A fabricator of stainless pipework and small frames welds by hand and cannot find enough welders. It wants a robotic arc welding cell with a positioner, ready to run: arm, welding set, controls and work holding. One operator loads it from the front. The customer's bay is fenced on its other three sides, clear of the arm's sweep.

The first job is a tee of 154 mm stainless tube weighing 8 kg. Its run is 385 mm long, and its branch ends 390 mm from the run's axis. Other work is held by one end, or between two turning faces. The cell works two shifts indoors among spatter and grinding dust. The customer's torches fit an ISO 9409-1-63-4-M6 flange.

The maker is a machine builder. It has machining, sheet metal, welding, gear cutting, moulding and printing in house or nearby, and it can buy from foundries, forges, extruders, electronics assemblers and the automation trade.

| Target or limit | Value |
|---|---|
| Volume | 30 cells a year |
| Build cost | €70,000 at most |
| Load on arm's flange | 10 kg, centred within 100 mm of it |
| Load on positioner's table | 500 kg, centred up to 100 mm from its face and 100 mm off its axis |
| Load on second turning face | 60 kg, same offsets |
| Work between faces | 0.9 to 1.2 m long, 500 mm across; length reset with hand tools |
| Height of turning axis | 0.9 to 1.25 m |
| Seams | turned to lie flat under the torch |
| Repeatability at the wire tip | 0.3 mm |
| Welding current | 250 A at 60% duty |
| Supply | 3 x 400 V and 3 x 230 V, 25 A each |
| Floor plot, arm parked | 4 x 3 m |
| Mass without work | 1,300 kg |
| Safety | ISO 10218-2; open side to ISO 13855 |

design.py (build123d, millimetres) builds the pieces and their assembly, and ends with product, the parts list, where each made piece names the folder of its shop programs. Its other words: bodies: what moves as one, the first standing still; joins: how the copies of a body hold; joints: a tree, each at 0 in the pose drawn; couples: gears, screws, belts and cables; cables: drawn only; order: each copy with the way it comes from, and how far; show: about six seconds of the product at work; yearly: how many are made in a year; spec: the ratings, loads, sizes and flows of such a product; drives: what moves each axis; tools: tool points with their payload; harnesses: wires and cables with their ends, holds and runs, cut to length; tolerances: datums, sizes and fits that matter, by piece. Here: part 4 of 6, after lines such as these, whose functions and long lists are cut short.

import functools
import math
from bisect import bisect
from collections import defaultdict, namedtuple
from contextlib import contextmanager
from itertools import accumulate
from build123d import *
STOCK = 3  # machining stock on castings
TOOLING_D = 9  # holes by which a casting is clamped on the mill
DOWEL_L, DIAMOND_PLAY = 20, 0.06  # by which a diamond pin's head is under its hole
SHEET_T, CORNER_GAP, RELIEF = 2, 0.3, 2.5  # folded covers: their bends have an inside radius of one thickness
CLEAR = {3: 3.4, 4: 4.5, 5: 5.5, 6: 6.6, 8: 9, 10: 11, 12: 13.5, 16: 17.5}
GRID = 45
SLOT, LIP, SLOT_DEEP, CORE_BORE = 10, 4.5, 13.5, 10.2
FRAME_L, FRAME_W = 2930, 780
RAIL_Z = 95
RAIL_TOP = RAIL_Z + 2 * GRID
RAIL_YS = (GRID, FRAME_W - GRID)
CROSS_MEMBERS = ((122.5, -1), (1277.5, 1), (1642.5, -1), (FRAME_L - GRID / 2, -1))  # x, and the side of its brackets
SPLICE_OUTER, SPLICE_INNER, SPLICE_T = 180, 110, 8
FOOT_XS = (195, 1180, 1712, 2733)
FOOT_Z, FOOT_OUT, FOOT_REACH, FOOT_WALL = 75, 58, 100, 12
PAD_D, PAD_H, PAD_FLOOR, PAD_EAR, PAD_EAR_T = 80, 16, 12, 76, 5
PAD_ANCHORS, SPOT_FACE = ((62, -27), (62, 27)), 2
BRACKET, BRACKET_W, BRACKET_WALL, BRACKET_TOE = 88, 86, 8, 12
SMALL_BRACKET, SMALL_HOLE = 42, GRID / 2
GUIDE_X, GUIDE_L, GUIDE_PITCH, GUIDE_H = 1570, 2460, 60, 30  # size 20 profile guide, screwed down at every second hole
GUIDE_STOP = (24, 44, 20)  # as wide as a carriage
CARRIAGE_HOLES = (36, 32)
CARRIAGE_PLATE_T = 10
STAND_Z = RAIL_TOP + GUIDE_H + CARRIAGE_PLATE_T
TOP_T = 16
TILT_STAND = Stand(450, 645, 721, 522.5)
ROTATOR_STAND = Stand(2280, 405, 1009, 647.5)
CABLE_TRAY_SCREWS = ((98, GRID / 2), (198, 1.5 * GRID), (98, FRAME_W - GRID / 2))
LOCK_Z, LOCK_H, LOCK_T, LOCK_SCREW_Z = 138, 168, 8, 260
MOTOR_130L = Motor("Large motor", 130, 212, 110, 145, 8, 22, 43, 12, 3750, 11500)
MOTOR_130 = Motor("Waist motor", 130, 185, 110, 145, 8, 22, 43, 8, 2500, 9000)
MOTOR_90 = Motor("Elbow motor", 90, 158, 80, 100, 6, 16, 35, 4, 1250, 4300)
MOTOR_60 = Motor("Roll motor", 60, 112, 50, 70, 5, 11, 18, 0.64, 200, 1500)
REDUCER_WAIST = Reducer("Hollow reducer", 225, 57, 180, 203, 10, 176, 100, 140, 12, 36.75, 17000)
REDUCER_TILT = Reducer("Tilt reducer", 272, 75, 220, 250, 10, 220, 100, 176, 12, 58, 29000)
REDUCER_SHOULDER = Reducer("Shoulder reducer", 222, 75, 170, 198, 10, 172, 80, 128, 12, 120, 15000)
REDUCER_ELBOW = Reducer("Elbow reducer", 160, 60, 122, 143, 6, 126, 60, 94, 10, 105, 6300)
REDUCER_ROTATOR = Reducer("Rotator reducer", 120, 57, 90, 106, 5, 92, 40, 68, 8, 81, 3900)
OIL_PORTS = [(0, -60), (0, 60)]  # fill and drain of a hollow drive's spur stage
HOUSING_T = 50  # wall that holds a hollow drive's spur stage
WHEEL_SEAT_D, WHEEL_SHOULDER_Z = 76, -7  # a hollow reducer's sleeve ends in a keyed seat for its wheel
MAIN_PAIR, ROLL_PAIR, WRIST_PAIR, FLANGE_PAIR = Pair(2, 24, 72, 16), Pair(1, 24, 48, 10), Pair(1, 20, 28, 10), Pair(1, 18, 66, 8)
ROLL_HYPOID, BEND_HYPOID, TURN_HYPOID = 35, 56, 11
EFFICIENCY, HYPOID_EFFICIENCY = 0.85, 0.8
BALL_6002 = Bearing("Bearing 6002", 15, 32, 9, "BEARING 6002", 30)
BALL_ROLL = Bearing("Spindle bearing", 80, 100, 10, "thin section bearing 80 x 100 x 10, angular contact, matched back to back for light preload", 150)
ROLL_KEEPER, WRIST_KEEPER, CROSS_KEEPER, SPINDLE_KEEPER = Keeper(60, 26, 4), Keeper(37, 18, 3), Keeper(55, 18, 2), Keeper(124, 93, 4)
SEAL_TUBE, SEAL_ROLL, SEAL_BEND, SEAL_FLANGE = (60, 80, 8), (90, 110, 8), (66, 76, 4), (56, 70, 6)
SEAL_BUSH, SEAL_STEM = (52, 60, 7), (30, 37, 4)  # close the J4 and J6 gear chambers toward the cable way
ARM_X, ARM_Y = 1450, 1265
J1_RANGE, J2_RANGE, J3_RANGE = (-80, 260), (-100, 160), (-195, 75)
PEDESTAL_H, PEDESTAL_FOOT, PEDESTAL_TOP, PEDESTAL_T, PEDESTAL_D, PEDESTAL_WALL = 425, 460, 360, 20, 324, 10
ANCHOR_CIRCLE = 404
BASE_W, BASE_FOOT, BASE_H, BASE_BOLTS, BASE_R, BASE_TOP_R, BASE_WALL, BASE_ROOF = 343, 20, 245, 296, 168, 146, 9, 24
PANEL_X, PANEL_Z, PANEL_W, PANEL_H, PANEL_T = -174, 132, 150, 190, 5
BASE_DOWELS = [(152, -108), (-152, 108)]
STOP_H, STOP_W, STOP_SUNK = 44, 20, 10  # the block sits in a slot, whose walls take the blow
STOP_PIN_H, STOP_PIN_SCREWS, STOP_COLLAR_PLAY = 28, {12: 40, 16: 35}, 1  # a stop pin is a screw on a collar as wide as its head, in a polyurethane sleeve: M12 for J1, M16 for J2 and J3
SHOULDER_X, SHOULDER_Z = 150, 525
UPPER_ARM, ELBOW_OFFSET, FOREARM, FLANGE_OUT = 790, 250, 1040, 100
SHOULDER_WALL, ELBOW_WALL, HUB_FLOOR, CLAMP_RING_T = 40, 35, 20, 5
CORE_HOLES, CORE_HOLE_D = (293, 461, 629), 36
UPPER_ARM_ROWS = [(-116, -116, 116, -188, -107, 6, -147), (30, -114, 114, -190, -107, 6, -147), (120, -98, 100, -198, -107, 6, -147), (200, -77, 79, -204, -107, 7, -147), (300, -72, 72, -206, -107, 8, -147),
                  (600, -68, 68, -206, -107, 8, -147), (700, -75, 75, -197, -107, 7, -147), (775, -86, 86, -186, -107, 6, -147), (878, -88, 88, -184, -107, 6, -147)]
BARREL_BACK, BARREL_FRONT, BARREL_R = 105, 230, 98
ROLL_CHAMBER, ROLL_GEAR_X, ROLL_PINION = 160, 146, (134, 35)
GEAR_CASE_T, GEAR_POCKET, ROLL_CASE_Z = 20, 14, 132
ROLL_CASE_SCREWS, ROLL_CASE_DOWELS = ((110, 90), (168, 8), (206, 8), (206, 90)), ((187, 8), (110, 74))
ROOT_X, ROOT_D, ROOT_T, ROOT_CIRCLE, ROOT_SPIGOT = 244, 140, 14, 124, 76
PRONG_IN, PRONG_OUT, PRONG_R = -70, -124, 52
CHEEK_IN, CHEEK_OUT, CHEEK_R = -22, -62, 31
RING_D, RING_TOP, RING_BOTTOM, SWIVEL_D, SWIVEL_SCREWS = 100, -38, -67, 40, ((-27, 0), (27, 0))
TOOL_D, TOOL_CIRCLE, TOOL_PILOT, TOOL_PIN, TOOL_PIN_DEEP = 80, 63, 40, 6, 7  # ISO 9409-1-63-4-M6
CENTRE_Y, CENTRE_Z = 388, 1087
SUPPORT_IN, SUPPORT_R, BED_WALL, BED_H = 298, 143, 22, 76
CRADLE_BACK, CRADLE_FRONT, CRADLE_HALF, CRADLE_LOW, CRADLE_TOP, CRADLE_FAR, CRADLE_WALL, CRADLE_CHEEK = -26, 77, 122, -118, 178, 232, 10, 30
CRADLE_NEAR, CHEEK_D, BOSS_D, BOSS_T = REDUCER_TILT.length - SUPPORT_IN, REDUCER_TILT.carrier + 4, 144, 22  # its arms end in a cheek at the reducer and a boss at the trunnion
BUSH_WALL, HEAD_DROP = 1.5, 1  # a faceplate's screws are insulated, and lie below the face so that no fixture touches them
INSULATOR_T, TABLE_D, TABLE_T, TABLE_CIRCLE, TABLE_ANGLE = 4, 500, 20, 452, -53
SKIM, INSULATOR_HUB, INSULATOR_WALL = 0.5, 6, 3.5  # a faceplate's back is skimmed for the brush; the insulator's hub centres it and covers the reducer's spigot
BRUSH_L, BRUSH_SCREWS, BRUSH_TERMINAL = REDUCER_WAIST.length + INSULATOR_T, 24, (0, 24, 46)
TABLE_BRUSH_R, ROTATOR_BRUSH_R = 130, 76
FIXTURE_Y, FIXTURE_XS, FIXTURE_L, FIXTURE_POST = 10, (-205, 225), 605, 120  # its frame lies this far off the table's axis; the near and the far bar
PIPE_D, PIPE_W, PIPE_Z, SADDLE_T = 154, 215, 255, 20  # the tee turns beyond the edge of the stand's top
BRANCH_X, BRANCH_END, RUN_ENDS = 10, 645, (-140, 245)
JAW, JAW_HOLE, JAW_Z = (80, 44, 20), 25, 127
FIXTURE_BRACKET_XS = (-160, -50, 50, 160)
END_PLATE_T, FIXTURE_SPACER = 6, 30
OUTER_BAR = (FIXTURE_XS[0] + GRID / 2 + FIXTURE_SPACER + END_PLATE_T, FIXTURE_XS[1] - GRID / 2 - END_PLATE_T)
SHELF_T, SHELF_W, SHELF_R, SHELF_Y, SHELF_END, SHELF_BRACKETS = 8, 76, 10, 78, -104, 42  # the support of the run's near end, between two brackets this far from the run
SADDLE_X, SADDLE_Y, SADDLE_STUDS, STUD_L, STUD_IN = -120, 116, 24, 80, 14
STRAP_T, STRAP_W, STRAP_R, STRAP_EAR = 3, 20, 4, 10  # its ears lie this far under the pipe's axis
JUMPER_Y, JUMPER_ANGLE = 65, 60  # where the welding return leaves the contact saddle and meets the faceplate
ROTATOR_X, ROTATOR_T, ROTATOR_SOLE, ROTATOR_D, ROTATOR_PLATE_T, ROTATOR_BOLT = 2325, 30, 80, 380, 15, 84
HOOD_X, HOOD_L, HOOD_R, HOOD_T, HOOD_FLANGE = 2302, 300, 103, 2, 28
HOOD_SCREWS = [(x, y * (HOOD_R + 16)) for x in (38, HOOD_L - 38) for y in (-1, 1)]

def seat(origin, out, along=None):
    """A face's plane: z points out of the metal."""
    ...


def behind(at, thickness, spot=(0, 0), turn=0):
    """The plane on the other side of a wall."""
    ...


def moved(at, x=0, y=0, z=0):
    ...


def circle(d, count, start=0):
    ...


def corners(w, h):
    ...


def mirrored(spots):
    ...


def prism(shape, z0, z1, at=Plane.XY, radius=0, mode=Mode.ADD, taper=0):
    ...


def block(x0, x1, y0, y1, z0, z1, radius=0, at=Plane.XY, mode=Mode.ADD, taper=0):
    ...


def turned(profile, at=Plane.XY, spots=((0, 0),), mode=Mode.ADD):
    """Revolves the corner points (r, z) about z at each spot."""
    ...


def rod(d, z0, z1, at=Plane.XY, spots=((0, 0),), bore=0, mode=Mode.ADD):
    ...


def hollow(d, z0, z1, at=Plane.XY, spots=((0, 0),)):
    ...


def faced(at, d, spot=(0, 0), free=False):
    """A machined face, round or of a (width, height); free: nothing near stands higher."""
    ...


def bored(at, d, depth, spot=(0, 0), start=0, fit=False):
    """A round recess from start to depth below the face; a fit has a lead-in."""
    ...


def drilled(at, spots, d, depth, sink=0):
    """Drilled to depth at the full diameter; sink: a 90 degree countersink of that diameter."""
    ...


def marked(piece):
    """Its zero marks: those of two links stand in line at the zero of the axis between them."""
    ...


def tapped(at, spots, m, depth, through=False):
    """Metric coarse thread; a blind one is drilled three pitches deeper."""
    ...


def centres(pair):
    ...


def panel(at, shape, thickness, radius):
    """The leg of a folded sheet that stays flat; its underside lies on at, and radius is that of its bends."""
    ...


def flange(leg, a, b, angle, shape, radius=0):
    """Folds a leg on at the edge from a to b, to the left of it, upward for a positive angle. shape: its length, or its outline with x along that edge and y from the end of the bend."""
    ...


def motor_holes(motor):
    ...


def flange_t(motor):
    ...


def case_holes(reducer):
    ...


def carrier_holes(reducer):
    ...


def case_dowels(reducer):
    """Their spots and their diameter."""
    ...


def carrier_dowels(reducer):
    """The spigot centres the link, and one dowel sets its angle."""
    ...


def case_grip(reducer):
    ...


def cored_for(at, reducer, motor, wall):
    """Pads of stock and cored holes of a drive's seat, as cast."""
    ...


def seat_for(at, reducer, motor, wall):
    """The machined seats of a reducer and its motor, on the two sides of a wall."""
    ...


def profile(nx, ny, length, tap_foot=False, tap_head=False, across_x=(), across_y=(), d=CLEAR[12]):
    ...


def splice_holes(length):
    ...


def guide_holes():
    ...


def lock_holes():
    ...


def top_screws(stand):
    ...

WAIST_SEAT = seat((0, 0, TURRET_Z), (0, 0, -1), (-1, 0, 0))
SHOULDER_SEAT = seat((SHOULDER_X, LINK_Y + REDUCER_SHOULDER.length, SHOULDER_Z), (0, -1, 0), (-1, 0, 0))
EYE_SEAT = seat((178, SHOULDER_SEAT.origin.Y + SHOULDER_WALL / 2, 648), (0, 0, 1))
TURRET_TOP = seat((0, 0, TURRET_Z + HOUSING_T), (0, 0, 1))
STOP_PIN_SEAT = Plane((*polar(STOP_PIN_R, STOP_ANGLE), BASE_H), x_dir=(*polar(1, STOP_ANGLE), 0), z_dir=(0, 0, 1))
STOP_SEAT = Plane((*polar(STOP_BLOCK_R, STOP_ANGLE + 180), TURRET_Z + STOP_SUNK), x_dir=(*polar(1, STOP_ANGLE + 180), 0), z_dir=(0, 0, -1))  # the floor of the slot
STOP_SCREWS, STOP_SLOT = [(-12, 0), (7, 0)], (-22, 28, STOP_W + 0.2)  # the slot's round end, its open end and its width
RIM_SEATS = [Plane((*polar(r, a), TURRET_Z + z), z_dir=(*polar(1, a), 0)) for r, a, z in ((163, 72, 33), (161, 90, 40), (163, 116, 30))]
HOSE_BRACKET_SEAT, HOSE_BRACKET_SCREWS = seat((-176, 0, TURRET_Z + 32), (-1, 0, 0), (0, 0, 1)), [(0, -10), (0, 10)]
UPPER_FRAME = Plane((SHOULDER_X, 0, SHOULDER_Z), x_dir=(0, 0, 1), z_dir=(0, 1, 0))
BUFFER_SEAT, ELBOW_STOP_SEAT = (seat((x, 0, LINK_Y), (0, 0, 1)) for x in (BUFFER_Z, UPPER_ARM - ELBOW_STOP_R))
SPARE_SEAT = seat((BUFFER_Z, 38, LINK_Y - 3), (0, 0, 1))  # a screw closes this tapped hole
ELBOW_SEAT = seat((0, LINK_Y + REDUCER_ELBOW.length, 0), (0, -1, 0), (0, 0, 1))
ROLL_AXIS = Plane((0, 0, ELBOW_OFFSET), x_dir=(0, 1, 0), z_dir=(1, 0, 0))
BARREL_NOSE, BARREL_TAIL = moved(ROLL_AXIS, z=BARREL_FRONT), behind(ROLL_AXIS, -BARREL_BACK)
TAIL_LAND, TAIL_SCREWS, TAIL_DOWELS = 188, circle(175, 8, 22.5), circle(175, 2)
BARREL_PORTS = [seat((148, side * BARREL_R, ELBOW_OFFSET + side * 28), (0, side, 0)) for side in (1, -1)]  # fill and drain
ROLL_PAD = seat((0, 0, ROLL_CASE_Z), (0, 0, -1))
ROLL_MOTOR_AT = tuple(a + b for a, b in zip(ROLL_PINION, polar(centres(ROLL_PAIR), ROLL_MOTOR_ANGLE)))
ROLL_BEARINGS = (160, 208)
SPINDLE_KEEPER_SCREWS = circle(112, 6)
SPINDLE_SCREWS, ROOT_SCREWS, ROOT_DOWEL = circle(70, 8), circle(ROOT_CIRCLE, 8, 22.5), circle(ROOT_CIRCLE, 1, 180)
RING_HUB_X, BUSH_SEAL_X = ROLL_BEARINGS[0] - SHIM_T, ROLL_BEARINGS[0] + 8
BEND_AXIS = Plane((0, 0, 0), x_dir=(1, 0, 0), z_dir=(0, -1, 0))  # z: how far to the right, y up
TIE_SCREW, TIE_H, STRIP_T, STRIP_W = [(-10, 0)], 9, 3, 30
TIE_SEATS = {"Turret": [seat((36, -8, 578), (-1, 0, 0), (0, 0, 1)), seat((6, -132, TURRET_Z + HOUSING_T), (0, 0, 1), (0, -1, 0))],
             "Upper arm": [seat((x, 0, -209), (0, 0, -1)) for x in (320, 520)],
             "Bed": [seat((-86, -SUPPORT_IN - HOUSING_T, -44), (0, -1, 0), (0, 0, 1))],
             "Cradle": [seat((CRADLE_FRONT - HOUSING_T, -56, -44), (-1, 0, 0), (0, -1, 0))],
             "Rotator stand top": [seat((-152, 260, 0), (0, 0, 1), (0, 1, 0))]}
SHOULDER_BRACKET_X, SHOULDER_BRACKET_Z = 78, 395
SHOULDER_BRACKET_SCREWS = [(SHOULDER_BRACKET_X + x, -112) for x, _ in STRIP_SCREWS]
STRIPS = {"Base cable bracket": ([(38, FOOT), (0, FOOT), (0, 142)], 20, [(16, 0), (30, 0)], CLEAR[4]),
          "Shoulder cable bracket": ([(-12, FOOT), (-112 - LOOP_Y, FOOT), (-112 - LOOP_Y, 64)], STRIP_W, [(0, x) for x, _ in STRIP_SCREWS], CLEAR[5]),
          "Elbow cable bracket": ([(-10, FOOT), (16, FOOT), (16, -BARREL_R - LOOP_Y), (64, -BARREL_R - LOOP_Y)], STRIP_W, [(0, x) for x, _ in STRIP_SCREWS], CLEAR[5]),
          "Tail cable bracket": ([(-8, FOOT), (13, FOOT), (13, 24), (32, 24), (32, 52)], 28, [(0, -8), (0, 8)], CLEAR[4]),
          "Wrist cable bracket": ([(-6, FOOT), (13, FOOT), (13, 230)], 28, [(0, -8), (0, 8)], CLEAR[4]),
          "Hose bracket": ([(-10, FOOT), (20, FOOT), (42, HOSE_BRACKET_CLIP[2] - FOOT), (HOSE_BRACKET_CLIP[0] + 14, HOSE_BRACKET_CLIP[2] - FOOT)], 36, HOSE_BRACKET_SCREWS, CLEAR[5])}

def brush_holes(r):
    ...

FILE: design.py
def faceplate(name, d, thickness, reducer, brush_r, threads):
    """Closed in the middle, so that no spatter reaches the reducer's spigot."""
    top, back = Plane.XY.offset(thickness), seat((0, 0, 0), (0, 0, -1))
    with BuildPart() as plate:
        rod(d, 0, thickness)
        bored(back, 2 * (brush_r + 12), SKIM)
        bored(back, reducer.out_pilot + 2 * INSULATOR_WALL, SKIM + INSULATOR_HUB + 1.5, start=SKIM, fit=True)
        drilled(top, carrier_holes(reducer), CLEAR[reducer.out_screw] + 2 * BUSH_WALL, thickness, sink=2.25 * reducer.out_screw + 4 + 2 * HEAD_DROP)
        for m, spots in threads.items():
            tapped(top, spots, m, thickness, through=True)
        marked(name)
    return plate.part


def make_insulating_bush(m, length):  # under a countersunk head
    bore, mouth = CLEAR[m] / 2, 2.25 * m / 2
    shank = bore + BUSH_WALL - 0.1
    with BuildPart() as bush:
        turned([(mouth, 0), (mouth + 2, 0), (shank, shank - mouth - 2), (shank, HEAD_DROP - length), (bore, HEAD_DROP - length), (bore, bore - mouth)])
    return bush.part


def make_table_faceplate():
    return faceplate("Table faceplate", TABLE_D, TABLE_T, REDUCER_WAIST, TABLE_BRUSH_R, {8: [(x, FIXTURE_Y + GRID / 2 + SMALL_HOLE) for x in FIXTURE_BRACKET_XS], 12: circle(TABLE_CIRCLE, 12)})


def make_rotator_faceplate():
    return faceplate("Rotator faceplate", ROTATOR_D, ROTATOR_PLATE_T, REDUCER_ROTATOR, ROTATOR_BRUSH_R, {12: circle(320, 8)})


# ---------------------------------------------------------------- fixture: z along the table's axis, x along the tee's run, y toward the tee
def sunk_bar(length, zs, side, **more):
    """A profile with holes across x, whose screws' heads lie on the floor of the slot on that side."""
    with BuildPart() as piece:
        add(profile(1, 1, length, **more))
        for z in zs:
            bored(face := seat((side * GRID / 2, 0, z), (side, 0, 0)), 20, SLOT_DEEP)
            drilled(moved(face, z=-SLOT_DEEP), [(0, 0)], CLEAR[12], GRID - SLOT_DEEP)
    return piece.part


def make_fixture_base_bar():
    length = FIXTURE_XS[1] - FIXTURE_XS[0] + GRID
    return sunk_bar(length, (GRID / 2, length - GRID / 2), 1)


def make_fixture_cross_bar():
    return profile(1, 1, OUTER_BAR[1] - OUTER_BAR[0], True, True, across_y=[BRANCH_X + x - OUTER_BAR[0] for x in (-FIXTURE_POST, FIXTURE_POST)])


def make_fixture_far_bar():
    return sunk_bar(FIXTURE_L - GRID, [FIXTURE_L - 1.5 * GRID], 1, tap_foot=True, across_y=[PIPE_Z - GRID + z for z in (-FIXTURE_POST, 0, FIXTURE_POST)])


def make_fixture_near_bar():
    return sunk_bar(FIXTURE_L - GRID, [FIXTURE_L - 1.5 * GRID], -1, tap_foot=True)


def make_fixture_post():
    return profile(1, 1, PIPE_W - GRID / 2 - STRAP_EAR - 1, True, True)  # ends 1 mm under the strap's ears, so that the strap bears on the pipe


def make_end_plate():
    """On an end of the cross bar; its slotted ear, toward +x, takes an extension for longer work."""
    with BuildPart() as plate:
        prism([(-22, -35, 4), (68, -35, 10), (68, 3, 10), (32, 3, 6), (32, 60, 8), (-22, 60, 8)], 0, END_PLATE_T)
        hollow(CLEAR[12], 0, END_PLATE_T)
        hollow(CLEAR[8], 0, END_PLATE_T, spots=[(10, GRID)])
        with BuildSketch():
            with Locations((47, -16)):
                SlotOverall(26, CLEAR[10])
        extrude(amount=END_PLATE_T, mode=Mode.SUBTRACT)
    return plate.part


def make_fixture_spacer():
    with BuildPart() as spacer:
        rod(40, 0, FIXTURE_SPACER, bore=CLEAR[12])
    return spacer.part


SHELF_X = FIXTURE_XS[0] + GRID / 2


def make_saddle_support():
    """From the fixture's zero, at the height of the run."""
    half, bend = SHELF_BRACKETS + 14, SHELF_R + SHELF_T
    side = [(half, GRID / 2, 4), (half, SHELF_Y - bend - 4, 4), (SHELF_W / 2, SHELF_Y - bend - 4, 2), (SHELF_W / 2, SHELF_Y - bend)]
    back, shelf = seat((SHELF_X, 0, 0), (1, 0, 0), (0, 0, -1)), SHELF_END - SHELF_X - bend
    with BuildPart() as support:
        leg = panel(back, side + [(-z, *rest) for z, *rest in side[::-1]], SHELF_T, SHELF_R)
        flange(leg, (-SHELF_W / 2, SHELF_Y - bend), (SHELF_W / 2, SHELF_Y - bend), 90, [(0, 0), (SHELF_W, 0), (SHELF_W, shelf, 8), (0, shelf, 8)])
        tapped(behind(back, 0), [(z, -GRID / 2 - SMALL_HOLE) for z in (-SHELF_BRACKETS, SHELF_BRACKETS)], 8, SHELF_T, through=True)
        drilled(seat((SADDLE_X, SHELF_Y, 0), (0, 1, 0)), [(0, -SADDLE_STUDS), (0, SADDLE_STUDS)], CLEAR[8], SHELF_T)
    return support.part


def make_saddle():
    """From the pipe's axis; nuts on its two studs set its height."""
    foot = SADDLE_Y - PIPE_W
    with BuildPart() as piece:
        block(-50, 50, foot, -52, -SADDLE_T / 2, SADDLE_T / 2, radius=4)
        hollow(PIPE_D, -SADDLE_T, SADDLE_T)
        tapped(seat((0, foot, 0), (0, -1, 0)), [(-SADDLE_STUDS, 0), (SADDLE_STUDS, 0)], 8, STUD_IN + 2)
    return piece.part


def make_stud():  # DIN 976
    with BuildPart() as stud:
        rod(8, -STUD_L, 0)
    return stud.part


SADDLE_TERMINAL = seat((0, JUMPER_Y - PIPE_W, -SADDLE_T / 2), (0, 0, -1))


def make_contact_saddle():  # bare brass: the strap presses the tee onto it, and it passes the welding current to the jumper
    foot, side = GRID / 2 - PIPE_W, [(24, -112, 10), (52, -104, 3), (52, -52)]
    with BuildPart() as piece:
        prism([(-24, foot), (24, foot), *side, *[(-p[0], *p[1:]) for p in side[::-1]]], -SADDLE_T / 2, SADDLE_T / 2)
        hollow(PIPE_D, -SADDLE_T, SADDLE_T)
        tapped(seat((0, foot, 0), (0, -1, 0)), [(0, 0)], 12, 28)
        tapped(SADDLE_TERMINAL, [(0, 0)], 12, SADDLE_T, through=True)
        drilled(Plane.XY.offset(SADDLE_T / 2), [(-30, -90), (30, -90), (0, -120)], TOOLING_D, SADDLE_T)
    return piece.part


def make_strap():
    """A rolled band with two ears, from the pipe's axis."""
    ears_at, root, tip, half = seat((0, -STRAP_EAR, 0), (0, 1, 0)), PIPE_D / 2 + STRAP_T + STRAP_R, FIXTURE_POST + 16, STRAP_W / 2
    rise, ear = STRAP_EAR - STRAP_T - STRAP_R, tip - root
    with BuildPart() as strap:
        leg = panel(ears_at, [(-tip, -half, 6), (-root, -half), (-root, half), (-tip, half, 6)], STRAP_T, STRAP_R)
        leg = flange(leg, (-root, half), (-root, -half), 90, rise)
        leg = flange(leg, (0, rise), (STRAP_W, rise), -180, rise, PIPE_D / 2)
        flange(leg, (0, rise), (STRAP_W, rise), 90, [(0, 0), (STRAP_W, 0), (STRAP_W, ear, 6), (0, ear, 6)])
        hollow(CLEAR[12], 0, STRAP_T, ears_at, [(-FIXTURE_POST, 0), (FIXTURE_POST, 0)])
    return strap.part


def make_tee():  # the workpiece, from the point where its axes meet
    (near, far), branch, r = (x - BRANCH_X for x in RUN_ENDS), BRANCH_END - PIPE_Z, PIPE_D / 2
    with BuildPart() as tee:
        turned([(0, near), (r + 7, near), (r + 7, near + 5), (r, near + 9), (r, far - 9), (r + 7, far - 5), (r + 7, far), (0, far)], Plane.YZ)
        turned([(0, 0), (r - 0.1, 0), (r - 0.1, 90), (r, 91), (r, branch - 9), (r + 7, branch - 5), (r + 7, branch), (0, branch)])
        hollow(PIPE_D - 5, near, far, Plane.YZ)
        hollow(PIPE_D - 6, 0, branch)
    return tee.part


def make_jaw_block():
    """Its screw pushes along y."""
    length, width, thickness = JAW
    with BuildPart() as jaw:
        block(-length / 2, length / 2, -width / 2, width / 2, 0, thickness, radius=3)
        drilled(Plane.XY.offset(thickness), [(-JAW_HOLE, 0), (JAW_HOLE, 0)], CLEAR[8], thickness)
        tapped(seat((0, -width / 2, thickness / 2), (0, -1, 0)), [(0, 0)], 8, width, through=True)
    return jaw.part


def make_thrust_screw():  # DIN 6332, with its pad
    with BuildPart() as screw:
        turned([(0, 0), (8, 0), (8, -4), (4, -7), (4, -84), (0, -84)])
    return screw.part


# ---------------------------------------------------------------- rotator, from its reducer's seat
ROTATOR_SEAT = seat((0, 0, 0), (-1, 0, 0), (0, 0, 1))
ROTATOR_FLOOR = ROTATOR_STAND.top + TOP_T - CENTRE_Z
ROTATOR_BOLTS = [(x, y) for x in (ROTATOR_T / 2, ROTATOR_SOLE - 15) for y in (-ROTATOR_BOLT, ROTATOR_BOLT)]
ROTATOR_BRUSH = seat((0, 0, 0), (-1, 0, 0), (0, -1, 0))


def rotator_body_casting():
    side = [(98, ROTATOR_FLOOR - STOCK), (98, ROTATOR_FLOOR + 20), (68, ROTATOR_FLOOR + 20, 4), (68, 30, 30), (38, 87, 6)]
    with BuildPart() as casting:
        prism(side + [(-p[0], *p[1:]) for p in side[::-1]], 0, ROTATOR_T, Plane.YZ)
        for y0, y1 in ((-98, -74), (74, 98)):  # feet beside the motor, so that the load does not tip it
            block(0, ROTATOR_SOLE, y0, y1, ROTATOR_FLOOR - STOCK, ROTATOR_FLOOR + 20)
        cored_for(ROTATOR_SEAT, REDUCER_ROTATOR, MOTOR_90, ROTATOR_T)
    return casting.part


def make_rotator_body():
    sole = seat((0, 0, ROTATOR_FLOOR), (0, 0, -1))
    with BuildPart() as body:
        add(rotator_body_casting())
        seat_for(ROTATOR_SEAT, REDUCER_ROTATOR, MOTOR_90, ROTATOR_T)
        tapped(ROTATOR_BRUSH, brush_holes(ROTATOR_BRUSH_R), 6, 12)
        faced(sole, 216, (ROTATOR_SOLE / 2, 0), free=True)
        drilled(sole, ROTATOR_BOLTS, CLEAR[10], 20)
        marked("Rotator body")
    return body.part


def make_rotator_hood():
    """Along x, on z = 0."""
    r, t, high = HOOD_R, HOOD_T, -ROTATOR_FLOOR
    side = [(r + HOOD_FLANGE, 0), (r + HOOD_FLANGE, t), (r, t, t), (r, high), (r - t, high), (r - t, 0, 2 * t)]
    with BuildPart() as hood:
        for way in (-1, 1):
            prism([(way * p[0], *p[1:]) for p in side], 0, HOOD_L, Plane.YZ)
        with BuildSketch(Plane.YZ):
            with Locations((0, high)):
                Circle(r)
                Circle(r - t, mode=Mode.SUBTRACT)
                Rectangle(2 * r, r, align=(Align.CENTER, Align.MAX), mode=Mode.SUBTRACT)
        extrude(amount=HOOD_L)
        hollow(CLEAR[8], 0, t, spots=HOOD_SCREWS)
    return hood.part


# ---------------------------------------------------------------- zero marks of the nine axes
UP, DOWN, LEFT, RIGHT, FRONT, REAR = (0, 0, 1), (0, 0, -1), (-1, 0, 0), (1, 0, 0), (0, -1, 0), (0, 1, 0)
ZERO_MARKS = {"Base": [seat((PANEL_X + 6, 0, PANEL_Z + PANEL_H / 2), UP)],
              "Turret": [moved(HOSE_BRACKET_SEAT, -17), seat((268, -14, SHOULDER_Z), RIGHT)],
              "Upper arm": [seat((x, row[side], row[-1]), way) for x, row, side, way in ((0, UPPER_ARM_ROWS[0], 2, REAR), (UPPER_ARM, UPPER_ARM_ROWS[-1], 1, FRONT))],
              "Elbow": [seat((-98, -30, 0), LEFT), seat((196, 0, ELBOW_OFFSET + BARREL_R), UP)],
              "Roll spindle": [seat((0, ROOT_D / 2, ROOT_X - 6), REAR)],
              "Wrist housing": [seat((PRONG_R, PRONG_IN - 6, 0), RIGHT)],
              "Wrist body": [seat((33, CHEEK_OUT + 6, 0), RIGHT)],
              "Flange retainer": [seat((0, RING_D / 2 - 1, 5), REAR)],
              "Tool flange": [seat((0, -TOOL_D / 2, 14 - FLANGE_OUT), FRONT)],
              "Bed": [seat((0, -SUPPORT_IN - 8, SUPPORT_R), UP)],
              "Cradle": [seat((0, CRADLE_NEAR + 12, CHEEK_D / 2), UP), seat((CRADLE_FRONT - 10, 0, CRADLE_TOP), UP)],
              "Table faceplate": [seat((TABLE_D / 2, 0, TABLE_T / 2), RIGHT)],
              "Rotator body": [seat((ROTATOR_T / 2, 0, 87), UP)],
              "Rotator faceplate": [seat((ROTATOR_D / 2, 0, ROTATOR_PLATE_T / 2), RIGHT)]}


# ================================================================ where each copy goes, and in which order
places, bodies, joins, joints, couples, drives = defaultdict(list), defaultdict(list), [], [], [], []
benches, nuts_in = [[]], {}
ORIGIN = Location()


def on(frame, plane, x=0, y=0, z=0):
    return frame * plane.location * Pos(x, y, z)


def flip(at, z=0):
    return at * Pos(0, 0, z) * Rot(180, 0, 0)


def spot_of(at, point=(0, 0, 0)):
    return [round(v, 3) for v in (at * Pos(*point)).position]


def way_of(at, direction=UP):
    return [round(v, 6) + 0 for v in (at * Pos(*direction)).position - at.position]


def place(piece, at, body="frame"):
    places[piece].append(at)
    bodies[body].append(name := f"{piece}-{len(places[piece])}")
    return name


def put(copies, way=None, travel=0, path=None):
    benches[-1].append({"put": copies} | ({"path": [list(move) for move in path]} if path else {"from": list(way), "travel": travel} if way and benches[-1] else {}))


def fit(piece, at, body="frame", travel=60, way=None):
    """Places a copy and puts it on from its own +z, or from way."""
    put([name := place(piece, at, body)], way or way_of(at), travel)
    return name


@contextmanager
def group(name, way, travel):
    benches.append([])
    yield
    steps = benches.pop()
    first = not benches[-1]
    benches[-1] += [{"group": name, "steps": steps}, {"put": ["@" + name]} | ({} if first else {"from": list(way), "travel": travel})]


def screws(m, length, at, spots=((0, 0),), body="frame", sunk=False, travel=0):
    """Screws whose heads bear on the plane z = 0 of at."""
    names = [place(f"{'Sunk screw' if sunk else 'Screw'} M{m}x{length}", at * Pos(x, y, 0), body) for x, y in spots]
    put(names, way_of(at), travel or length + 3)
    return names

def hinge(name, carrier, body, at, span=None):
    joints.append({"name": name, "type": "hinge", "on": carrier, "moves": body, "at": spot_of(at), "axis": way_of(at)} | ({"range": list(span)} if span else {}))


def moved_by(joint):
    return next(entry["moves"] for entry in joints if entry["name"] == joint)


def pressed(a, b):
    joins.append([a, b, "press"])


def bonded(hub, shaft):
    """A keyed hub, held on by retaining compound."""
    joins.append([hub, shaft, "glue"])


def dowels(host, at, spots, d, body="frame", length=DOWEL_L, deep=DOWEL_L / 2, diamond=True):
    """Dowels pressed this deep into the face z = 0 of at. The last is a diamond pin, which only sets the angle about the first or about a spigot."""
    *rounds, last = spots
    (x, y), (x0, y0) = last, rounds[0] if rounds else (0, 0)
    names = [place(f"Dowel {d}x{length}", at * Pos(*spot, -deep), body) for spot in (rounds if diamond else spots)]
    if diamond:
        names.append(place(f"Diamond pin {d}x{length}", at * Pos(x, y, -deep) * Rot(0, 0, math.degrees(math.atan2(y - y0, x - x0))), body))
    put(names, way_of(at), length + 3)
    for name in names:
        pressed(name, host)


def oil_plugs(m, at, spots=((0, 0),), body="frame"):
    put([place(f"Oil plug M{m}", at * Pos(x, y, 0), body) for x, y in spots], way_of(at), 15)


def stop_pin(sleeve, at, body, piece="Stop collar", m=16):
    collar = fit(piece, at, body, 20)
    screws(m, STOP_PIN_SCREWS[m], at * Pos(0, 0, STOP_PIN_H - m), body=body)
    pressed(fit(sleeve, at, body, 35), collar)


# ---------------------------------------------------------------- frame
def fit_profile(piece, start, along, across, way, travel, frame=ORIGIN, body="frame"):
    """A profile comes with its slot nuts, which slide in from its end."""
    at = on(frame, Plane(start, x_dir=across, z_dir=along))
    name = place(piece, at, body)
    nuts_in[name] = []
    with group(name + " with nuts", way_of(frame, way), travel):
        put([name])
        put(nuts_in[name], way_of(at), FRAME_L // 2 + 50)
    return name


def slot_nut(host, face, piece="Slot nut", body="frame"):
    """face: on the profile's face over the slot, x along the slot."""
    nuts_in[host].append(place(piece, face * Pos(0, 0, -LIP), body))


def in_turn(items):
    """Puts (copy, way, travel, batch) items, those of a batch that come from one side together."""
    steps = defaultdict(list)
    for name, way, travel, batch in items:
        steps[tuple(way), travel, batch].append(name)
    for (way, travel, _), names in steps.items():
        put(names, way, travel)


def brackets(seats, piece="Corner bracket", body="frame", frame=ORIGIN):
    """seats: (corner, way of the first leg, way of the second, what each leg lies on); a leg on no profile goes into a tapped plate."""
    offset, reach = (GRID / 2, GRID) if piece == "Corner bracket" else (0, GRID if piece == "Floor bracket" else SMALL_HOLE)
    parts, bolts, caps = [], [], []
    for point, a, b, first, second, *side in seats:
        at, y = on(frame, Plane(point, x_dir=a, z_dir=b)), offset * (side[0] if side else 1)
        window = abs(way_of(at, REAR)[0]) > 0.5 if frame is ORIGIN else tuple(point)
        parts.append((place(piece, at, body), way_of(at, (0.7071, 0, 0.7071)), 30, window))
        for host, face in ((first, at * Pos(reach, y, 0)), (second, on(at, Plane((0, -y, reach), x_dir=UP, z_dir=RIGHT)))):  # one screw a leg
            if host in nuts_in:
                slot_nut(host, face, body=body)
            if host:
                bolts.append((place("Screw M8x20" if host in nuts_in else "Screw M8x16", face * Pos(0, 0, BRACKET_WALL), body), way_of(face), 60 if piece == "Small bracket" else 80, window))
        if piece == "Corner bracket":
            caps.append((place("Bracket cap", at, body), way_of(at, (0.7071, 0, 0.7071)), 16, window))
    for items in (parts, bolts, caps):
        in_turn(items)


def rail_at(x, y):
    return rails[x > FRAME_L / 2, y > FRAME_W / 2]


def rail_face(x, y, side, z=RAIL_Z + GRID):
    return on(ORIGIN, seat((x, y + side * GRID, z), (0, side, 0), (-side, 0, 0)))


def on_rail(face, rows):
    """A double nut in each of the rail's slots behind a plate."""
    for row in rows:
        slot_nut(rail_at(face.position.X, face.position.Y), face * Pos(0, row, 0), "Double slot nut")


rails, feet = {}, []
for rear, y in enumerate(RAIL_YS):
    for right in (0, 1):
        rails[right, rear] = fit_profile("Long rail", (right * FRAME_L / 2, y, RAIL_Z + GRID), RIGHT, REAR, UP, 120)
    for side in (-1, 1):
        piece, length = ("Outer splice", SPLICE_OUTER) if (side > 0) == rear else ("Inner splice", SPLICE_INNER)
        face = rail_face(FRAME_L / 2, y, side)
        fit(piece, face, travel=30)
        for x, z in splice_holes(length):
            slot_nut(rail_at(spot_of(face, (x, 0, 0))[0], y), face * Pos(x, z, 0))
        screws(8, 20, face * Pos(0, 0, SPLICE_T), splice_holes(length), sunk=True)
    if not rear:
        members = [fit_profile("Cross rail", (x, 2 * GRID, RAIL_Z + GRID), REAR, UP, UP, 120) for x, _ in CROSS_MEMBERS]
brackets([((x + side * GRID / 2, y, RAIL_Z + GRID), (side, 0, 0), inward, rail_at(x, y), member)
          for (x, side), member in zip(CROSS_MEMBERS, members) for y, inward in ((2 * GRID, REAR), (FRAME_W - 2 * GRID, FRONT))])

for side in (-1, 1):
    faces = [rail_face(x, y, side) for x in FOOT_XS for y in RAIL_YS]
    soles = [Pos(face.position.X, face.position.Y, FOOT_Z) * Rot(0, 0, 0 if side > 0 else 180) for face in faces]
    put([place("Foot bracket", at) for at in soles], (0, side, 0), 30)
    for face in faces:
        on_rail(face, (-GRID / 2, GRID / 2))
    put([place("Screw M8x20", face * Pos(x, z, BRACKET_WALL)) for face in faces for x, z in corners(GRID, GRID)], (0, side, 0), 23)
    feet += [at * Pos(0, FOOT_OUT, -FOOT_Z) for at in soles]
for k, at in enumerate(feet):
    with group(f"foot {k + 1}", DOWN, 60):
        put([place("Levelling foot", at * Pos(0, 0, PAD_FLOOR))])
        fit("Nut M16", at * Pos(0, 0, FOOT_Z - 14.8), travel=70)
put([place("Nut M16", at * Pos(0, 0, FOOT_Z + FOOT_WALL)) for at in feet], UP, 40)
put(pads := [place("Foot pad", at * Rot(0, 0, 90)) for at in feet], DOWN, 20)
joins += [[f"Levelling foot-{k + 1}", pad, "rests"] for k, pad in enumerate(pads)]
anchors = [at * Pos(x, y, 0) for at in places["Foot pad"] if not 0 < at.position.Y < FRAME_W for x, y in PAD_ANCHORS]  # the outer pads are anchored
put([place("Post anchor", at) for at in anchors], UP, 25)
put([place("Nut M8", at * Pos(0, 0, PAD_EAR_T)) for at in anchors], UP, 25)

GUIDE_YS = (1.5 * GRID, FRAME_W - 1.5 * GRID)
for y in GUIDE_YS:
    at = Pos(GUIDE_X, y, RAIL_TOP)
    fit("Guide rail", at)
    for x, _ in guide_holes()[::2]:
        slot_nut(rail_at(GUIDE_X + x, y), at * Pos(x, 0, 0), "Slot nut M5")
    screws(5, 20, at * Pos(0, 0, 9), guide_holes()[::2])
carriages = [(stand, side, y) for stand in (TILT_STAND, ROTATOR_STAND) for side in (-1, 1) for y in GUIDE_YS]
carriage_at = [Pos(stand.x + (stand.length - GRID if side > 0 else GRID), y, RAIL_TOP) * Rot(0, 0, 180 * (y > FRAME_W / 2)) for stand, side, y in carriages]
put([place("Guide carriage", at) for at in carriage_at], RIGHT, GUIDE_L + 100)
ends = [Pos(GUIDE_X + side * (GUIDE_L + GUIDE_STOP[0]) / 2, y, RAIL_TOP) for side in (-1, 1) for y in GUIDE_YS]
for at in ends:
    slot_nut(rail_at(at.position.X, at.position.Y), at)
put([place("Guide stop", at) for at in ends], UP, 30)
put([place("Screw M8x30", at * Pos(0, 0, GUIDE_STOP[2])) for at in ends], UP, 33)
put(plates := [place("Carriage plate", at * Pos(0, 0, GUIDE_H)) for at in carriage_at], UP, 30)
put([place("Sunk screw M5x16", at * Pos(x, y, GUIDE_H + CARRIAGE_PLATE_T)) for at in carriage_at for x, y in corners(*CARRIAGE_HOLES)], UP, 20)

for stand, title in ((TILT_STAND, "Tilt stand"), (ROTATOR_STAND, "Rotator stand")):
    xs, levels = (stand.x + GRID, stand.x + stand.length - GRID), ((STAND_Z + GRID / 2, UP), (stand.middle, DOWN), (stand.top - GRID / 2, DOWN))
    legs, seats, middle_rails = {}, [], []
    with group(title, UP, 200):
        for y in RAIL_YS:
            legs[xs[0], y] = fit_profile(title + " leg", (xs[0], y, STAND_Z), UP, RIGHT, REAR, 120)
            spans = [(fit_profile(title + " rail", (xs[0] + GRID, y, z), RIGHT, REAR, RIGHT, 120), z, way, (xs[0], y), (xs[1], y), RIGHT) for z, way in levels]
            middle_rails.append(spans[1][0])
            legs[xs[1], y] = fit_profile(title + " leg", (xs[1], y, STAND_Z), UP, RIGHT, RIGHT, 120)
            if y == RAIL_YS[0]:
                spans += [(fit_profile("Cross rail", (x, 2 * GRID, z), REAR, RIGHT, REAR, 120), z, way, (x, y), (x, RAIL_YS[1]), REAR) for x in xs for z, way in levels]
            seats += [(Vector(*end, z) + Vector(along) * sign * GRID + Vector(way) * GRID / 2, Vector(along) * sign, way, rail, end)
                      for rail, z, way, a, b, along in spans for end, sign in ((a, 1), (b, -1))]
        brackets([(*s[:4], legs[s[4]]) for s in seats])
    if stand is TILT_STAND:
        tray_at = Pos(stand.x + 2 * GRID + 2, 0, stand.middle + GRID / 2)
        fit("Cable tray", tray_at, travel=FRAME_W + 20, way=FRONT)
        for x, y in CABLE_TRAY_SCREWS:
            slot_nut(middle_rails[y > FRAME_W / 2], tray_at * Pos(x, y, 0))
        screws(8, 12, tray_at * Pos(0, 0, SHEET_T), CABLE_TRAY_SCREWS)
    brackets([((xs[side > 0] + side * GRID, RAIL_YS[y > FRAME_W / 2], STAND_Z), (side, 0, 0), UP, plate, legs[xs[side > 0], RAIL_YS[y > FRAME_W / 2]], side * (1 if y > FRAME_W / 2 else -1))
              for (owner, side, y), plate in zip(carriages, plates) if owner is stand])
    for y, side in zip(RAIL_YS, (-1, 1)):
        faces = [rail_face(x, y, side, LOCK_Z) for x in xs]
        put([place("Lock plate", face) for face in faces], (0, side, 0), 30)
        for x, face in zip(xs, faces):
            on_rail(face, [RAIL_TOP - GRID / 2 - LOCK_Z])
            for u in (-GRID / 2, GRID / 2):
                slot_nut(legs[x, y], face * Pos(u, LOCK_SCREW_Z - LOCK_Z, 0) * Rot(0, 0, 90), "Double slot nut")
        for piece, holes in zip(("Screw M8x20", "Tommy screw"), lock_holes()):
            put([place(piece, face * Pos(u, v, LOCK_T)) for face in faces for u, v in holes], (0, side, 0), 23)
    top = Pos(stand.x + stand.length / 2, FRAME_W / 2, stand.top + TOP_T)
    fit(title + " top", top)
    screws(12, 35, top, top_screws(stand))


# ---------------------------------------------------------------- drives
def fit_motor(motor, at, body, rotor, gear, gear_at):
    """A motor with its gear; the shaft's key is turned to the gear's keyway."""
    shaft_at = gear_at * Pos(0, 0, (gear_at.inverse() * at).position.Z)
    put(names := [place(motor.name + " case", at, body), place(motor.name + " shaft", shaft_at, rotor), place(motor.name + " encoder", at, body)])
    bonded(gear := fit(gear, gear_at, rotor, motor.reach + 10), names[1])
    hinge(rotor, body, rotor, at)
    return names, gear


def motor_screws(motor, at, body):
    screws(motor.screw, {130: 25, 90: 20, 60: 16, 40: 12}[motor.frame], flip(at, -flange_t(motor)), mirrored(motor_holes(motor)), body)


def in_mesh(pair, pinion, wheel):
    """Turns two gears about their own axes so that a tooth of the pinion stands in a gap of the wheel."""
    def toward(at, other):
        to = (at.inverse() * other).position
        return at * Rot(0, 0, math.degrees(math.atan2(to.Y, to.X)))
    return toward(pinion, wheel), toward(wheel, pinion) * Rot(0, 0, 180 / pair.wheel)


def driven(joint, motor, names, ratio, speed, efficiency=EFFICIENCY, **more):
    rated = round(motor.torque * ratio * efficiency)
    drives.append({"joint": joint, "by": names[:2], "rated": rated, "peak": round(2.5 * rated), "speed": speed, "brake": True} | more)
    sockets[joint] = names, places[names[0].rpartition("-")[0]][int(names[0].rpartition("-")[2]) - 1], motor


def geared(follows, drive, ratio, a, b, unit=False):
    couples.append({"follows": follows, "drive": drive, "ratio": ratio, "between": [a, b]} | ({"unit": True} if unit else {}))


def fit_bearing(bearing, at, outer_body, inner_body, way, travel=40):
    names = place(bearing.name + " outer", at, outer_body), place(bearing.name + " inner", at, inner_body)
    put(list(names), way, travel)
    return names


def hollow_drive(joint, at, reducer, motor, housing, body, output, speed, turn, pose=0, on_bench=None):
    """Seal, hollow reducer, spur stage and motor, on the wall that housing offers at the seat. on_bench fits what goes in together with the reducer."""
    sleeve, rotor = joint + " sleeve", joint + " rotor"
    motor_at = at * Pos(centres(MAIN_PAIR), 0, -HOUSING_T) * Rot(0, 0, turn)
    pinion_at, wheel_at = in_mesh(MAIN_PAIR, motor_at * Pos(0, 0, motor.reach - MAIN_PAIR.width - 2), at * Pos(0, 0, WHEEL_SHOULDER_Z - MAIN_PAIR.width))
    sleeve_at = wheel_at * Pos(0, 0, MAIN_PAIR.width - WHEEL_SHOULDER_Z)  # its key is turned to the wheel's keyway
    pressed(fit("Tube seal", at * Pos(0, 0, -27 - SEAL_TUBE[2]), body), housing)
    dowels(housing, at, *case_dowels(reducer), body)
    with group(joint + " reducer", way_of(at), 70):
        put([case := place(reducer.name + " case", at, body), carrier := place(reducer.name + " carrier", at * Rot(0, 0, pose), output), gear := place(reducer.name + " sleeve", sleeve_at, sleeve)])
        bonded(wheel := fit("Main wheel", wheel_at, sleeve, 60, way_of(at, DOWN)), gear)
        if on_bench:
            on_bench()
    if reducer is REDUCER_TILT:
        screws(reducer.screw, 70, flip(at, -HOUSING_T), mirrored(case_holes(reducer)), body)
    else:
        screws(reducer.screw, 40, at * Pos(0, 0, case_grip(reducer)), case_holes(reducer), body, travel=90)
    oil_plugs(8, flip(at, -HOUSING_T), OIL_PORTS, body)
    with group(joint + " motor", way_of(at, DOWN), 60):
        names, pinion = fit_motor(motor, motor_at, body, rotor, "Main pinion", pinion_at)
    motor_screws(motor, motor_at, body)
    hinge(sleeve, body, sleeve, at)
    geared(sleeve, joint, -reducer.ratio, gear, carrier if moved_by(joint) == output else case, unit=True)
    geared(rotor, sleeve, -MAIN_PAIR.wheel / MAIN_PAIR.pinion, pinion, wheel)
    driven(joint, motor, names, reducer.ratio * MAIN_PAIR.wheel / MAIN_PAIR.pinion, speed)


def solid_drive(joint, at, reducer, motor, housing, wall, body, output, speed):
    """A reducer with its motor in line, on the two sides of a wall."""
    rotor, motor_at = joint + " rotor", at * Pos(0, 0, -wall)
    dowels(housing, at, *case_dowels(reducer), body)
    put([case := place(reducer.name + " case", at, body), carrier := place(reducer.name + " carrier", at, output)], way_of(at), 30)
    screws(reducer.screw, 40, at * Pos(0, 0, case_grip(reducer)), case_holes(reducer), body, travel=90)
    with group(joint + " motor", way_of(at, DOWN), wall + 40):
        names, gear = fit_motor(motor, motor_at, body, rotor, reducer.name + " input gear", at)
    motor_screws(motor, motor_at, body)
    geared(rotor, joint, reducer.ratio, gear, carrier if moved_by(joint) == output else case, unit=True)
    driven(joint, motor, names, reducer.ratio, speed)


def dowel_link(link, at, reducer, body):
    spots, d = carrier_dowels(reducer)
    dowels(link, flip(at, reducer.length), mirrored(spots), d, body)


def carrier_screws(at, reducer, wall, body, sunk=False, length=40):
    screws(reducer.out_screw, length, at * Pos(0, 0, reducer.length + wall), carrier_holes(reducer), body, sunk)


def clamp_hub(ring, at, reducer):
    fit(ring, at * Pos(0, 0, reducer.length + HUB_FLOOR), "upper arm", 80)
    carrier_screws(at, reducer, HUB_FLOOR + CLAMP_RING_T, "upper arm", length=45)


def insulated_screws(piece, at, reducer, wall, body, length):
    put([place(piece, at * Pos(x, y, reducer.length + wall - HEAD_DROP), body) for x, y in carrier_holes(reducer)], way_of(at), wall)
    carrier_screws(at, reducer, wall - HEAD_DROP, body, True, length)


def fit_brush(at, body):
    fit("Return brush", at, body, 70)
    screws(6, 16, at * Pos(0, 0, 6), brush_holes(0), body)
    screws(8, 12, at * Pos(*BRUSH_TERMINAL), body=body)


def fit_ties(piece, frame, body):
    for plane in TIE_SEATS[piece]:
        ties[piece].append((fit("Tie mount", at := on(frame, plane), body, 12), at))
        screws(5, 12, at * Pos(0, 0, 3), TIE_SCREW, body)


def fit_strip(piece, at, body, m, length):
    name = fit(piece, at, body, 30)
    screws(m, length, at * Pos(0, 0, STRIP_T), STRIPS[piece][2], body)
    return name


# ---------------------------------------------------------------- pedestal and arm
sockets, ties = {}, defaultdict(list)
PEDESTAL = Pos(ARM_X, ARM_Y, 0)
ARM = PEDESTAL * Pos(0, 0, PEDESTAL_H) * Rot(0, 0, 180)
BASE = ARM * Rot(0, 0, 90)
UPPER = on(ARM, UPPER_FRAME)
ELBOW = ARM * Pos(SHOULDER_X, 0, SHOULDER_Z + UPPER_ARM)
FORE = ELBOW * Pos(0, 0, ELBOW_OFFSET)
WRIST = FORE * Pos(FOREARM, 0, 0)
ROLL, BEND = on(ELBOW, ROLL_AXIS), on(WRIST, BEND_AXIS)
SIDEWAYS = seat((0, 0, 0), (0, 1, 0))
hinge("J1", "frame", "turret", ARM, J1_RANGE)
hinge("J2", "turret", "upper arm", on(ARM * Pos(SHOULDER_X, 0, SHOULDER_Z), SIDEWAYS), J2_RANGE)
hinge("J3", "upper arm", "elbow", on(ELBOW, SIDEWAYS), J3_RANGE)
hinge("J4", "elbow", "forearm", ROLL, (-200, 200))
hinge("J5", "forearm", "wrist", on(WRIST, SIDEWAYS), (-230, 50))
hinge("J6", "wrist", "flange", WRIST, (-360, 360))

with group("pedestal", UP, 100):
    put([foot := place("Pedestal foot", PEDESTAL)])
    joins.append([tube := fit("Pedestal tube", PEDESTAL * Pos(0, 0, PEDESTAL_T)), foot, "weld"])
    for angle in range(45, 360, 90):
        at = PEDESTAL * Rot(0, 0, angle)
        gusset = fit("Pedestal gusset", at * Pos(PEDESTAL_D / 2, 0, PEDESTAL_T) * Rot(90, 0, 0), way=way_of(at, RIGHT))
        joins += [[gusset, foot, "weld"], [gusset, tube, "weld"]]
    joins.append([pedestal_top := fit("Pedestal top", PEDESTAL * Pos(0, 0, PEDESTAL_H)), tube, "weld"])
put([place("Floor anchor", PEDESTAL * Pos(x, y, 0)) for x, y in circle(ANCHOR_CIRCLE, 4)], UP, 60)
put([place("Nut M16", PEDESTAL * Pos(x, y, PEDESTAL_T)) for x, y in circle(ANCHOR_CIRCLE, 4)], UP, 40)

dowels(pedestal_top, BASE, BASE_DOWELS, 8, length=40, deep=PEDESTAL_T)
with group("waist", UP, 100):
    put([turret := place("Turret", ARM, "turret")])
    fit_ties("Turret", ARM, "turret")
    fit("Stop block", on(ARM, STOP_SEAT) * Rot(90, 0, 0), "turret", 20, DOWN)
    screws(10, 70, on(ARM, STOP_SEAT, z=STOP_SUNK + STOP_H), STOP_SCREWS, "turret")
    for plane in RIM_SEATS:
        screws(6, 10, on(ARM, plane), body="turret")
    fit_strip("Shoulder cable bracket", on(ARM, TURRET_TOP, SHOULDER_BRACKET_X, SHOULDER_BRACKET_SCREWS[0][1]) * Rot(0, 0, -90), "turret", 5, 12)
    hollow_drive("J1", on(ARM, WAIST_SEAT), REDUCER_WAIST, MOTOR_130, turret, "turret", "frame", 225, 90, -90)
    with group("base", DOWN, 60):
        put([base := place("Base", BASE)])
        dowel_link(base, on(BASE, WAIST_SEAT), REDUCER_WAIST, "frame")
        stop_pin("Waist sleeve", on(BASE, STOP_PIN_SEAT), "frame", "Waist collar", 12)
    carrier_screws(on(BASE, WAIST_SEAT), REDUCER_WAIST, BASE_ROOF, "frame")
screws(16, 60, ARM * Pos(0, 0, BASE_FOOT), corners(BASE_BOLTS, BASE_BOLTS))
for x, y in corners(BASE_BOLTS, BASE_BOLTS):
    put([place("Nut M16", flip(PEDESTAL * Pos(x, y, PEDESTAL_H - PEDESTAL_T)))], path=[(0, 0, -30), (x, y, 0)])
solid_drive("J2", on(ARM, SHOULDER_SEAT), REDUCER_SHOULDER, MOTOR_130L, turret, SHOULDER_WALL, "turret", "upper arm", 215)
with group("upper arm", way_of(UPPER, DOWN), 60):
    put([upper_arm := place("Upper arm", UPPER, "upper arm")])
    dowel_link(upper_arm, on(ARM, SHOULDER_SEAT), REDUCER_SHOULDER, "upper arm")
    dowel_link(upper_arm, on(ELBOW, ELBOW_SEAT), REDUCER_ELBOW, "upper arm")
clamp_hub("Shoulder clamp ring", on(ARM, SHOULDER_SEAT), REDUCER_SHOULDER)
stop_pin("Buffer", on(UPPER, BUFFER_SEAT), "upper arm")
stop_pin("Stop sleeve", on(UPPER, ELBOW_STOP_SEAT), "upper arm")
screws(6, 10, on(UPPER, SPARE_SEAT), body="upper arm")
for x in CORE_HOLES:
    pressed(fit("Core plug", UPPER * Pos(x, 0, UPPER_ARM_ROWS[0][4]), "upper arm", 20), upper_arm)
fit("Eye bolt", on(ARM, EYE_SEAT), "turret", 25)

with group("elbow", way_of(ELBOW, REAR), 40):
    put([elbow := place("Elbow", ELBOW, "elbow")])
    solid_drive("J3", on(ELBOW, ELBOW_SEAT), REDUCER_ELBOW, MOTOR_90, elbow, ELBOW_WALL, "elbow", "upper arm", 225)
    ahead, astern = way_of(ROLL), way_of(ROLL, DOWN)
    front = fit_bearing(BALL_ROLL, ROLL * Pos(0, 0, ROLL_BEARINGS[1]), "elbow", "forearm", astern, 130)
    pressed(fit("Spindle seal", flip(ROLL, BARREL_FRONT), "elbow", way=ahead), elbow)
    with group("forearm", ahead, 90):
        put([forearm := place("Forearm", FORE, "forearm")])
        dowels(forearm, flip(ROLL, ROOT_X), ROOT_DOWEL, 5, "forearm")
        spindle = fit("Roll spindle", ROLL, "forearm", 30, astern)
        screws(6, 25, flip(ROLL, BARREL_FRONT + 2), ROOT_SCREWS, "forearm", sunk=True)
        pressed(fit("Bush seal", flip(ROLL, BUSH_SEAL_X + SEAL_BUSH[2]), "forearm", 30), spindle)
    for piece, body in (("Inner spindle spacer", "forearm"), ("Outer spindle spacer", "elbow")):
        fit(piece, ROLL * Pos(0, 0, ROLL_BEARINGS[0] + BALL_ROLL.width), body, 120, astern)
    back = fit_bearing(BALL_ROLL, ROLL * Pos(0, 0, ROLL_BEARINGS[0]), "elbow", "forearm", astern, 80)
    for outer, inner in (front, back):
        pressed(outer, elbow), pressed(inner, spindle)
    fit("Spindle keeper", flip(ROLL, ROLL_BEARINGS[0]), "elbow", 70)
    screws(4, 10, flip(ROLL, ROLL_BEARINGS[0] - SPINDLE_KEEPER.t), SPINDLE_KEEPER_SCREWS, "elbow", sunk=True, travel=70)
    fit("Roll ring shim", ROLL * Pos(0, 0, RING_HUB_X), "forearm", 70, astern)
    ring = fit("Roll ring gear", ROLL, "forearm", 80, astern)
    screws(5, 20, flip(ROLL, ROLL_GEAR_X + 4), SPINDLE_SCREWS, "forearm", travel=70)
    shaft_at = ELBOW * Pos(*ROLL_PINION, ROLL_CASE_Z - 12)
    motor_at = ELBOW * Pos(*ROLL_MOTOR_AT, ROLL_CASE_Z - GEAR_CASE_T) * Rot(0, 0, -90)
    pinion_at, wheel_at = in_mesh(ROLL_PAIR, motor_at * Pos(0, 0, MOTOR_60.reach - ROLL_PAIR.width), shaft_at)
    with group("J4 pinion", DOWN, 100):
        put([shaft := place("Roll hypoid pinion", shaft_at, "J4 pinion")])
        stack = shaft_at * Pos(0, 0, 12 + ROLL_KEEPER.t)
        fit("Roll shim", stack * Pos(0, 0, 35), "elbow", 70, DOWN)
        upper = fit_bearing(BALL_6002, stack * Pos(0, 0, 26), "elbow", "J4 pinion", DOWN, 60)
        fit("Roll spacer", stack * Pos(0, 0, 9), "J4 pinion", 50, DOWN)
        lower = fit_bearing(BALL_6002, stack, "elbow", "J4 pinion", DOWN)
        fit("Roll keeper", shaft_at * Pos(0, 0, 12), "elbow", 30, DOWN)
        fit("Roll collar", shaft_at * Pos(0, 0, ROLL_PAIR.width), "J4 pinion", 30, DOWN)
        pressed(wheel := fit("Roll wheel", wheel_at, "J4 pinion", 30, DOWN), shaft)
    for outer, inner in (upper, lower):
        pressed(outer, elbow), pressed(inner, shaft)
    dowels(elbow, on(ELBOW, ROLL_PAD), mirrored(ROLL_CASE_DOWELS), 5, "elbow")
    fit("Roll gear case", ELBOW * Pos(0, 0, ROLL_CASE_Z - GEAR_CASE_T), "elbow", 40, DOWN)
    screws(5, 30, flip(ELBOW, ROLL_CASE_Z - GEAR_CASE_T), mirrored(ROLL_CASE_SCREWS), "elbow")
    with group("J4 motor", DOWN, 40):
        names, pinion = fit_motor(MOTOR_60, motor_at, "elbow", "J4 rotor", "Roll pinion", pinion_at)
    motor_screws(MOTOR_60, motor_at, "elbow")
    hinge("J4 pinion", "elbow", "J4 pinion", shaft_at)
    geared("J4 pinion", "J4", ROLL_HYPOID, shaft, ring, unit=True)
    geared("J4 rotor", "J4 pinion", -ROLL_PAIR.wheel / ROLL_PAIR.pinion, pinion, wheel)
    driven("J4", MOTOR_60, names, ROLL_HYPOID * ROLL_PAIR.wheel / ROLL_PAIR.pinion, 425, HYPOID_EFFICIENCY)
    dowels(elbow, on(ELBOW, BARREL_TAIL), TAIL_DOWELS, 5, "elbow", 12, 8)
    fit("Tail plate", on(ELBOW, BARREL_TAIL), "elbow", 30)
    screws(5, 12, on(ELBOW, BARREL_TAIL, z=4), TAIL_SCREWS, "elbow")
    fit("Cable bush", on(ELBOW, BARREL_TAIL), "elbow", 90)
    screws(4, 8, on(ELBOW, BARREL_TAIL, z=8), circle(72, 2, 90), "elbow")
    for plane in BARREL_PORTS:
        oil_plugs(8, on(ELBOW, plane), body="elbow")
clamp_hub("Elbow clamp ring", on(ELBOW, ELBOW_SEAT), REDUCER_ELBOW)
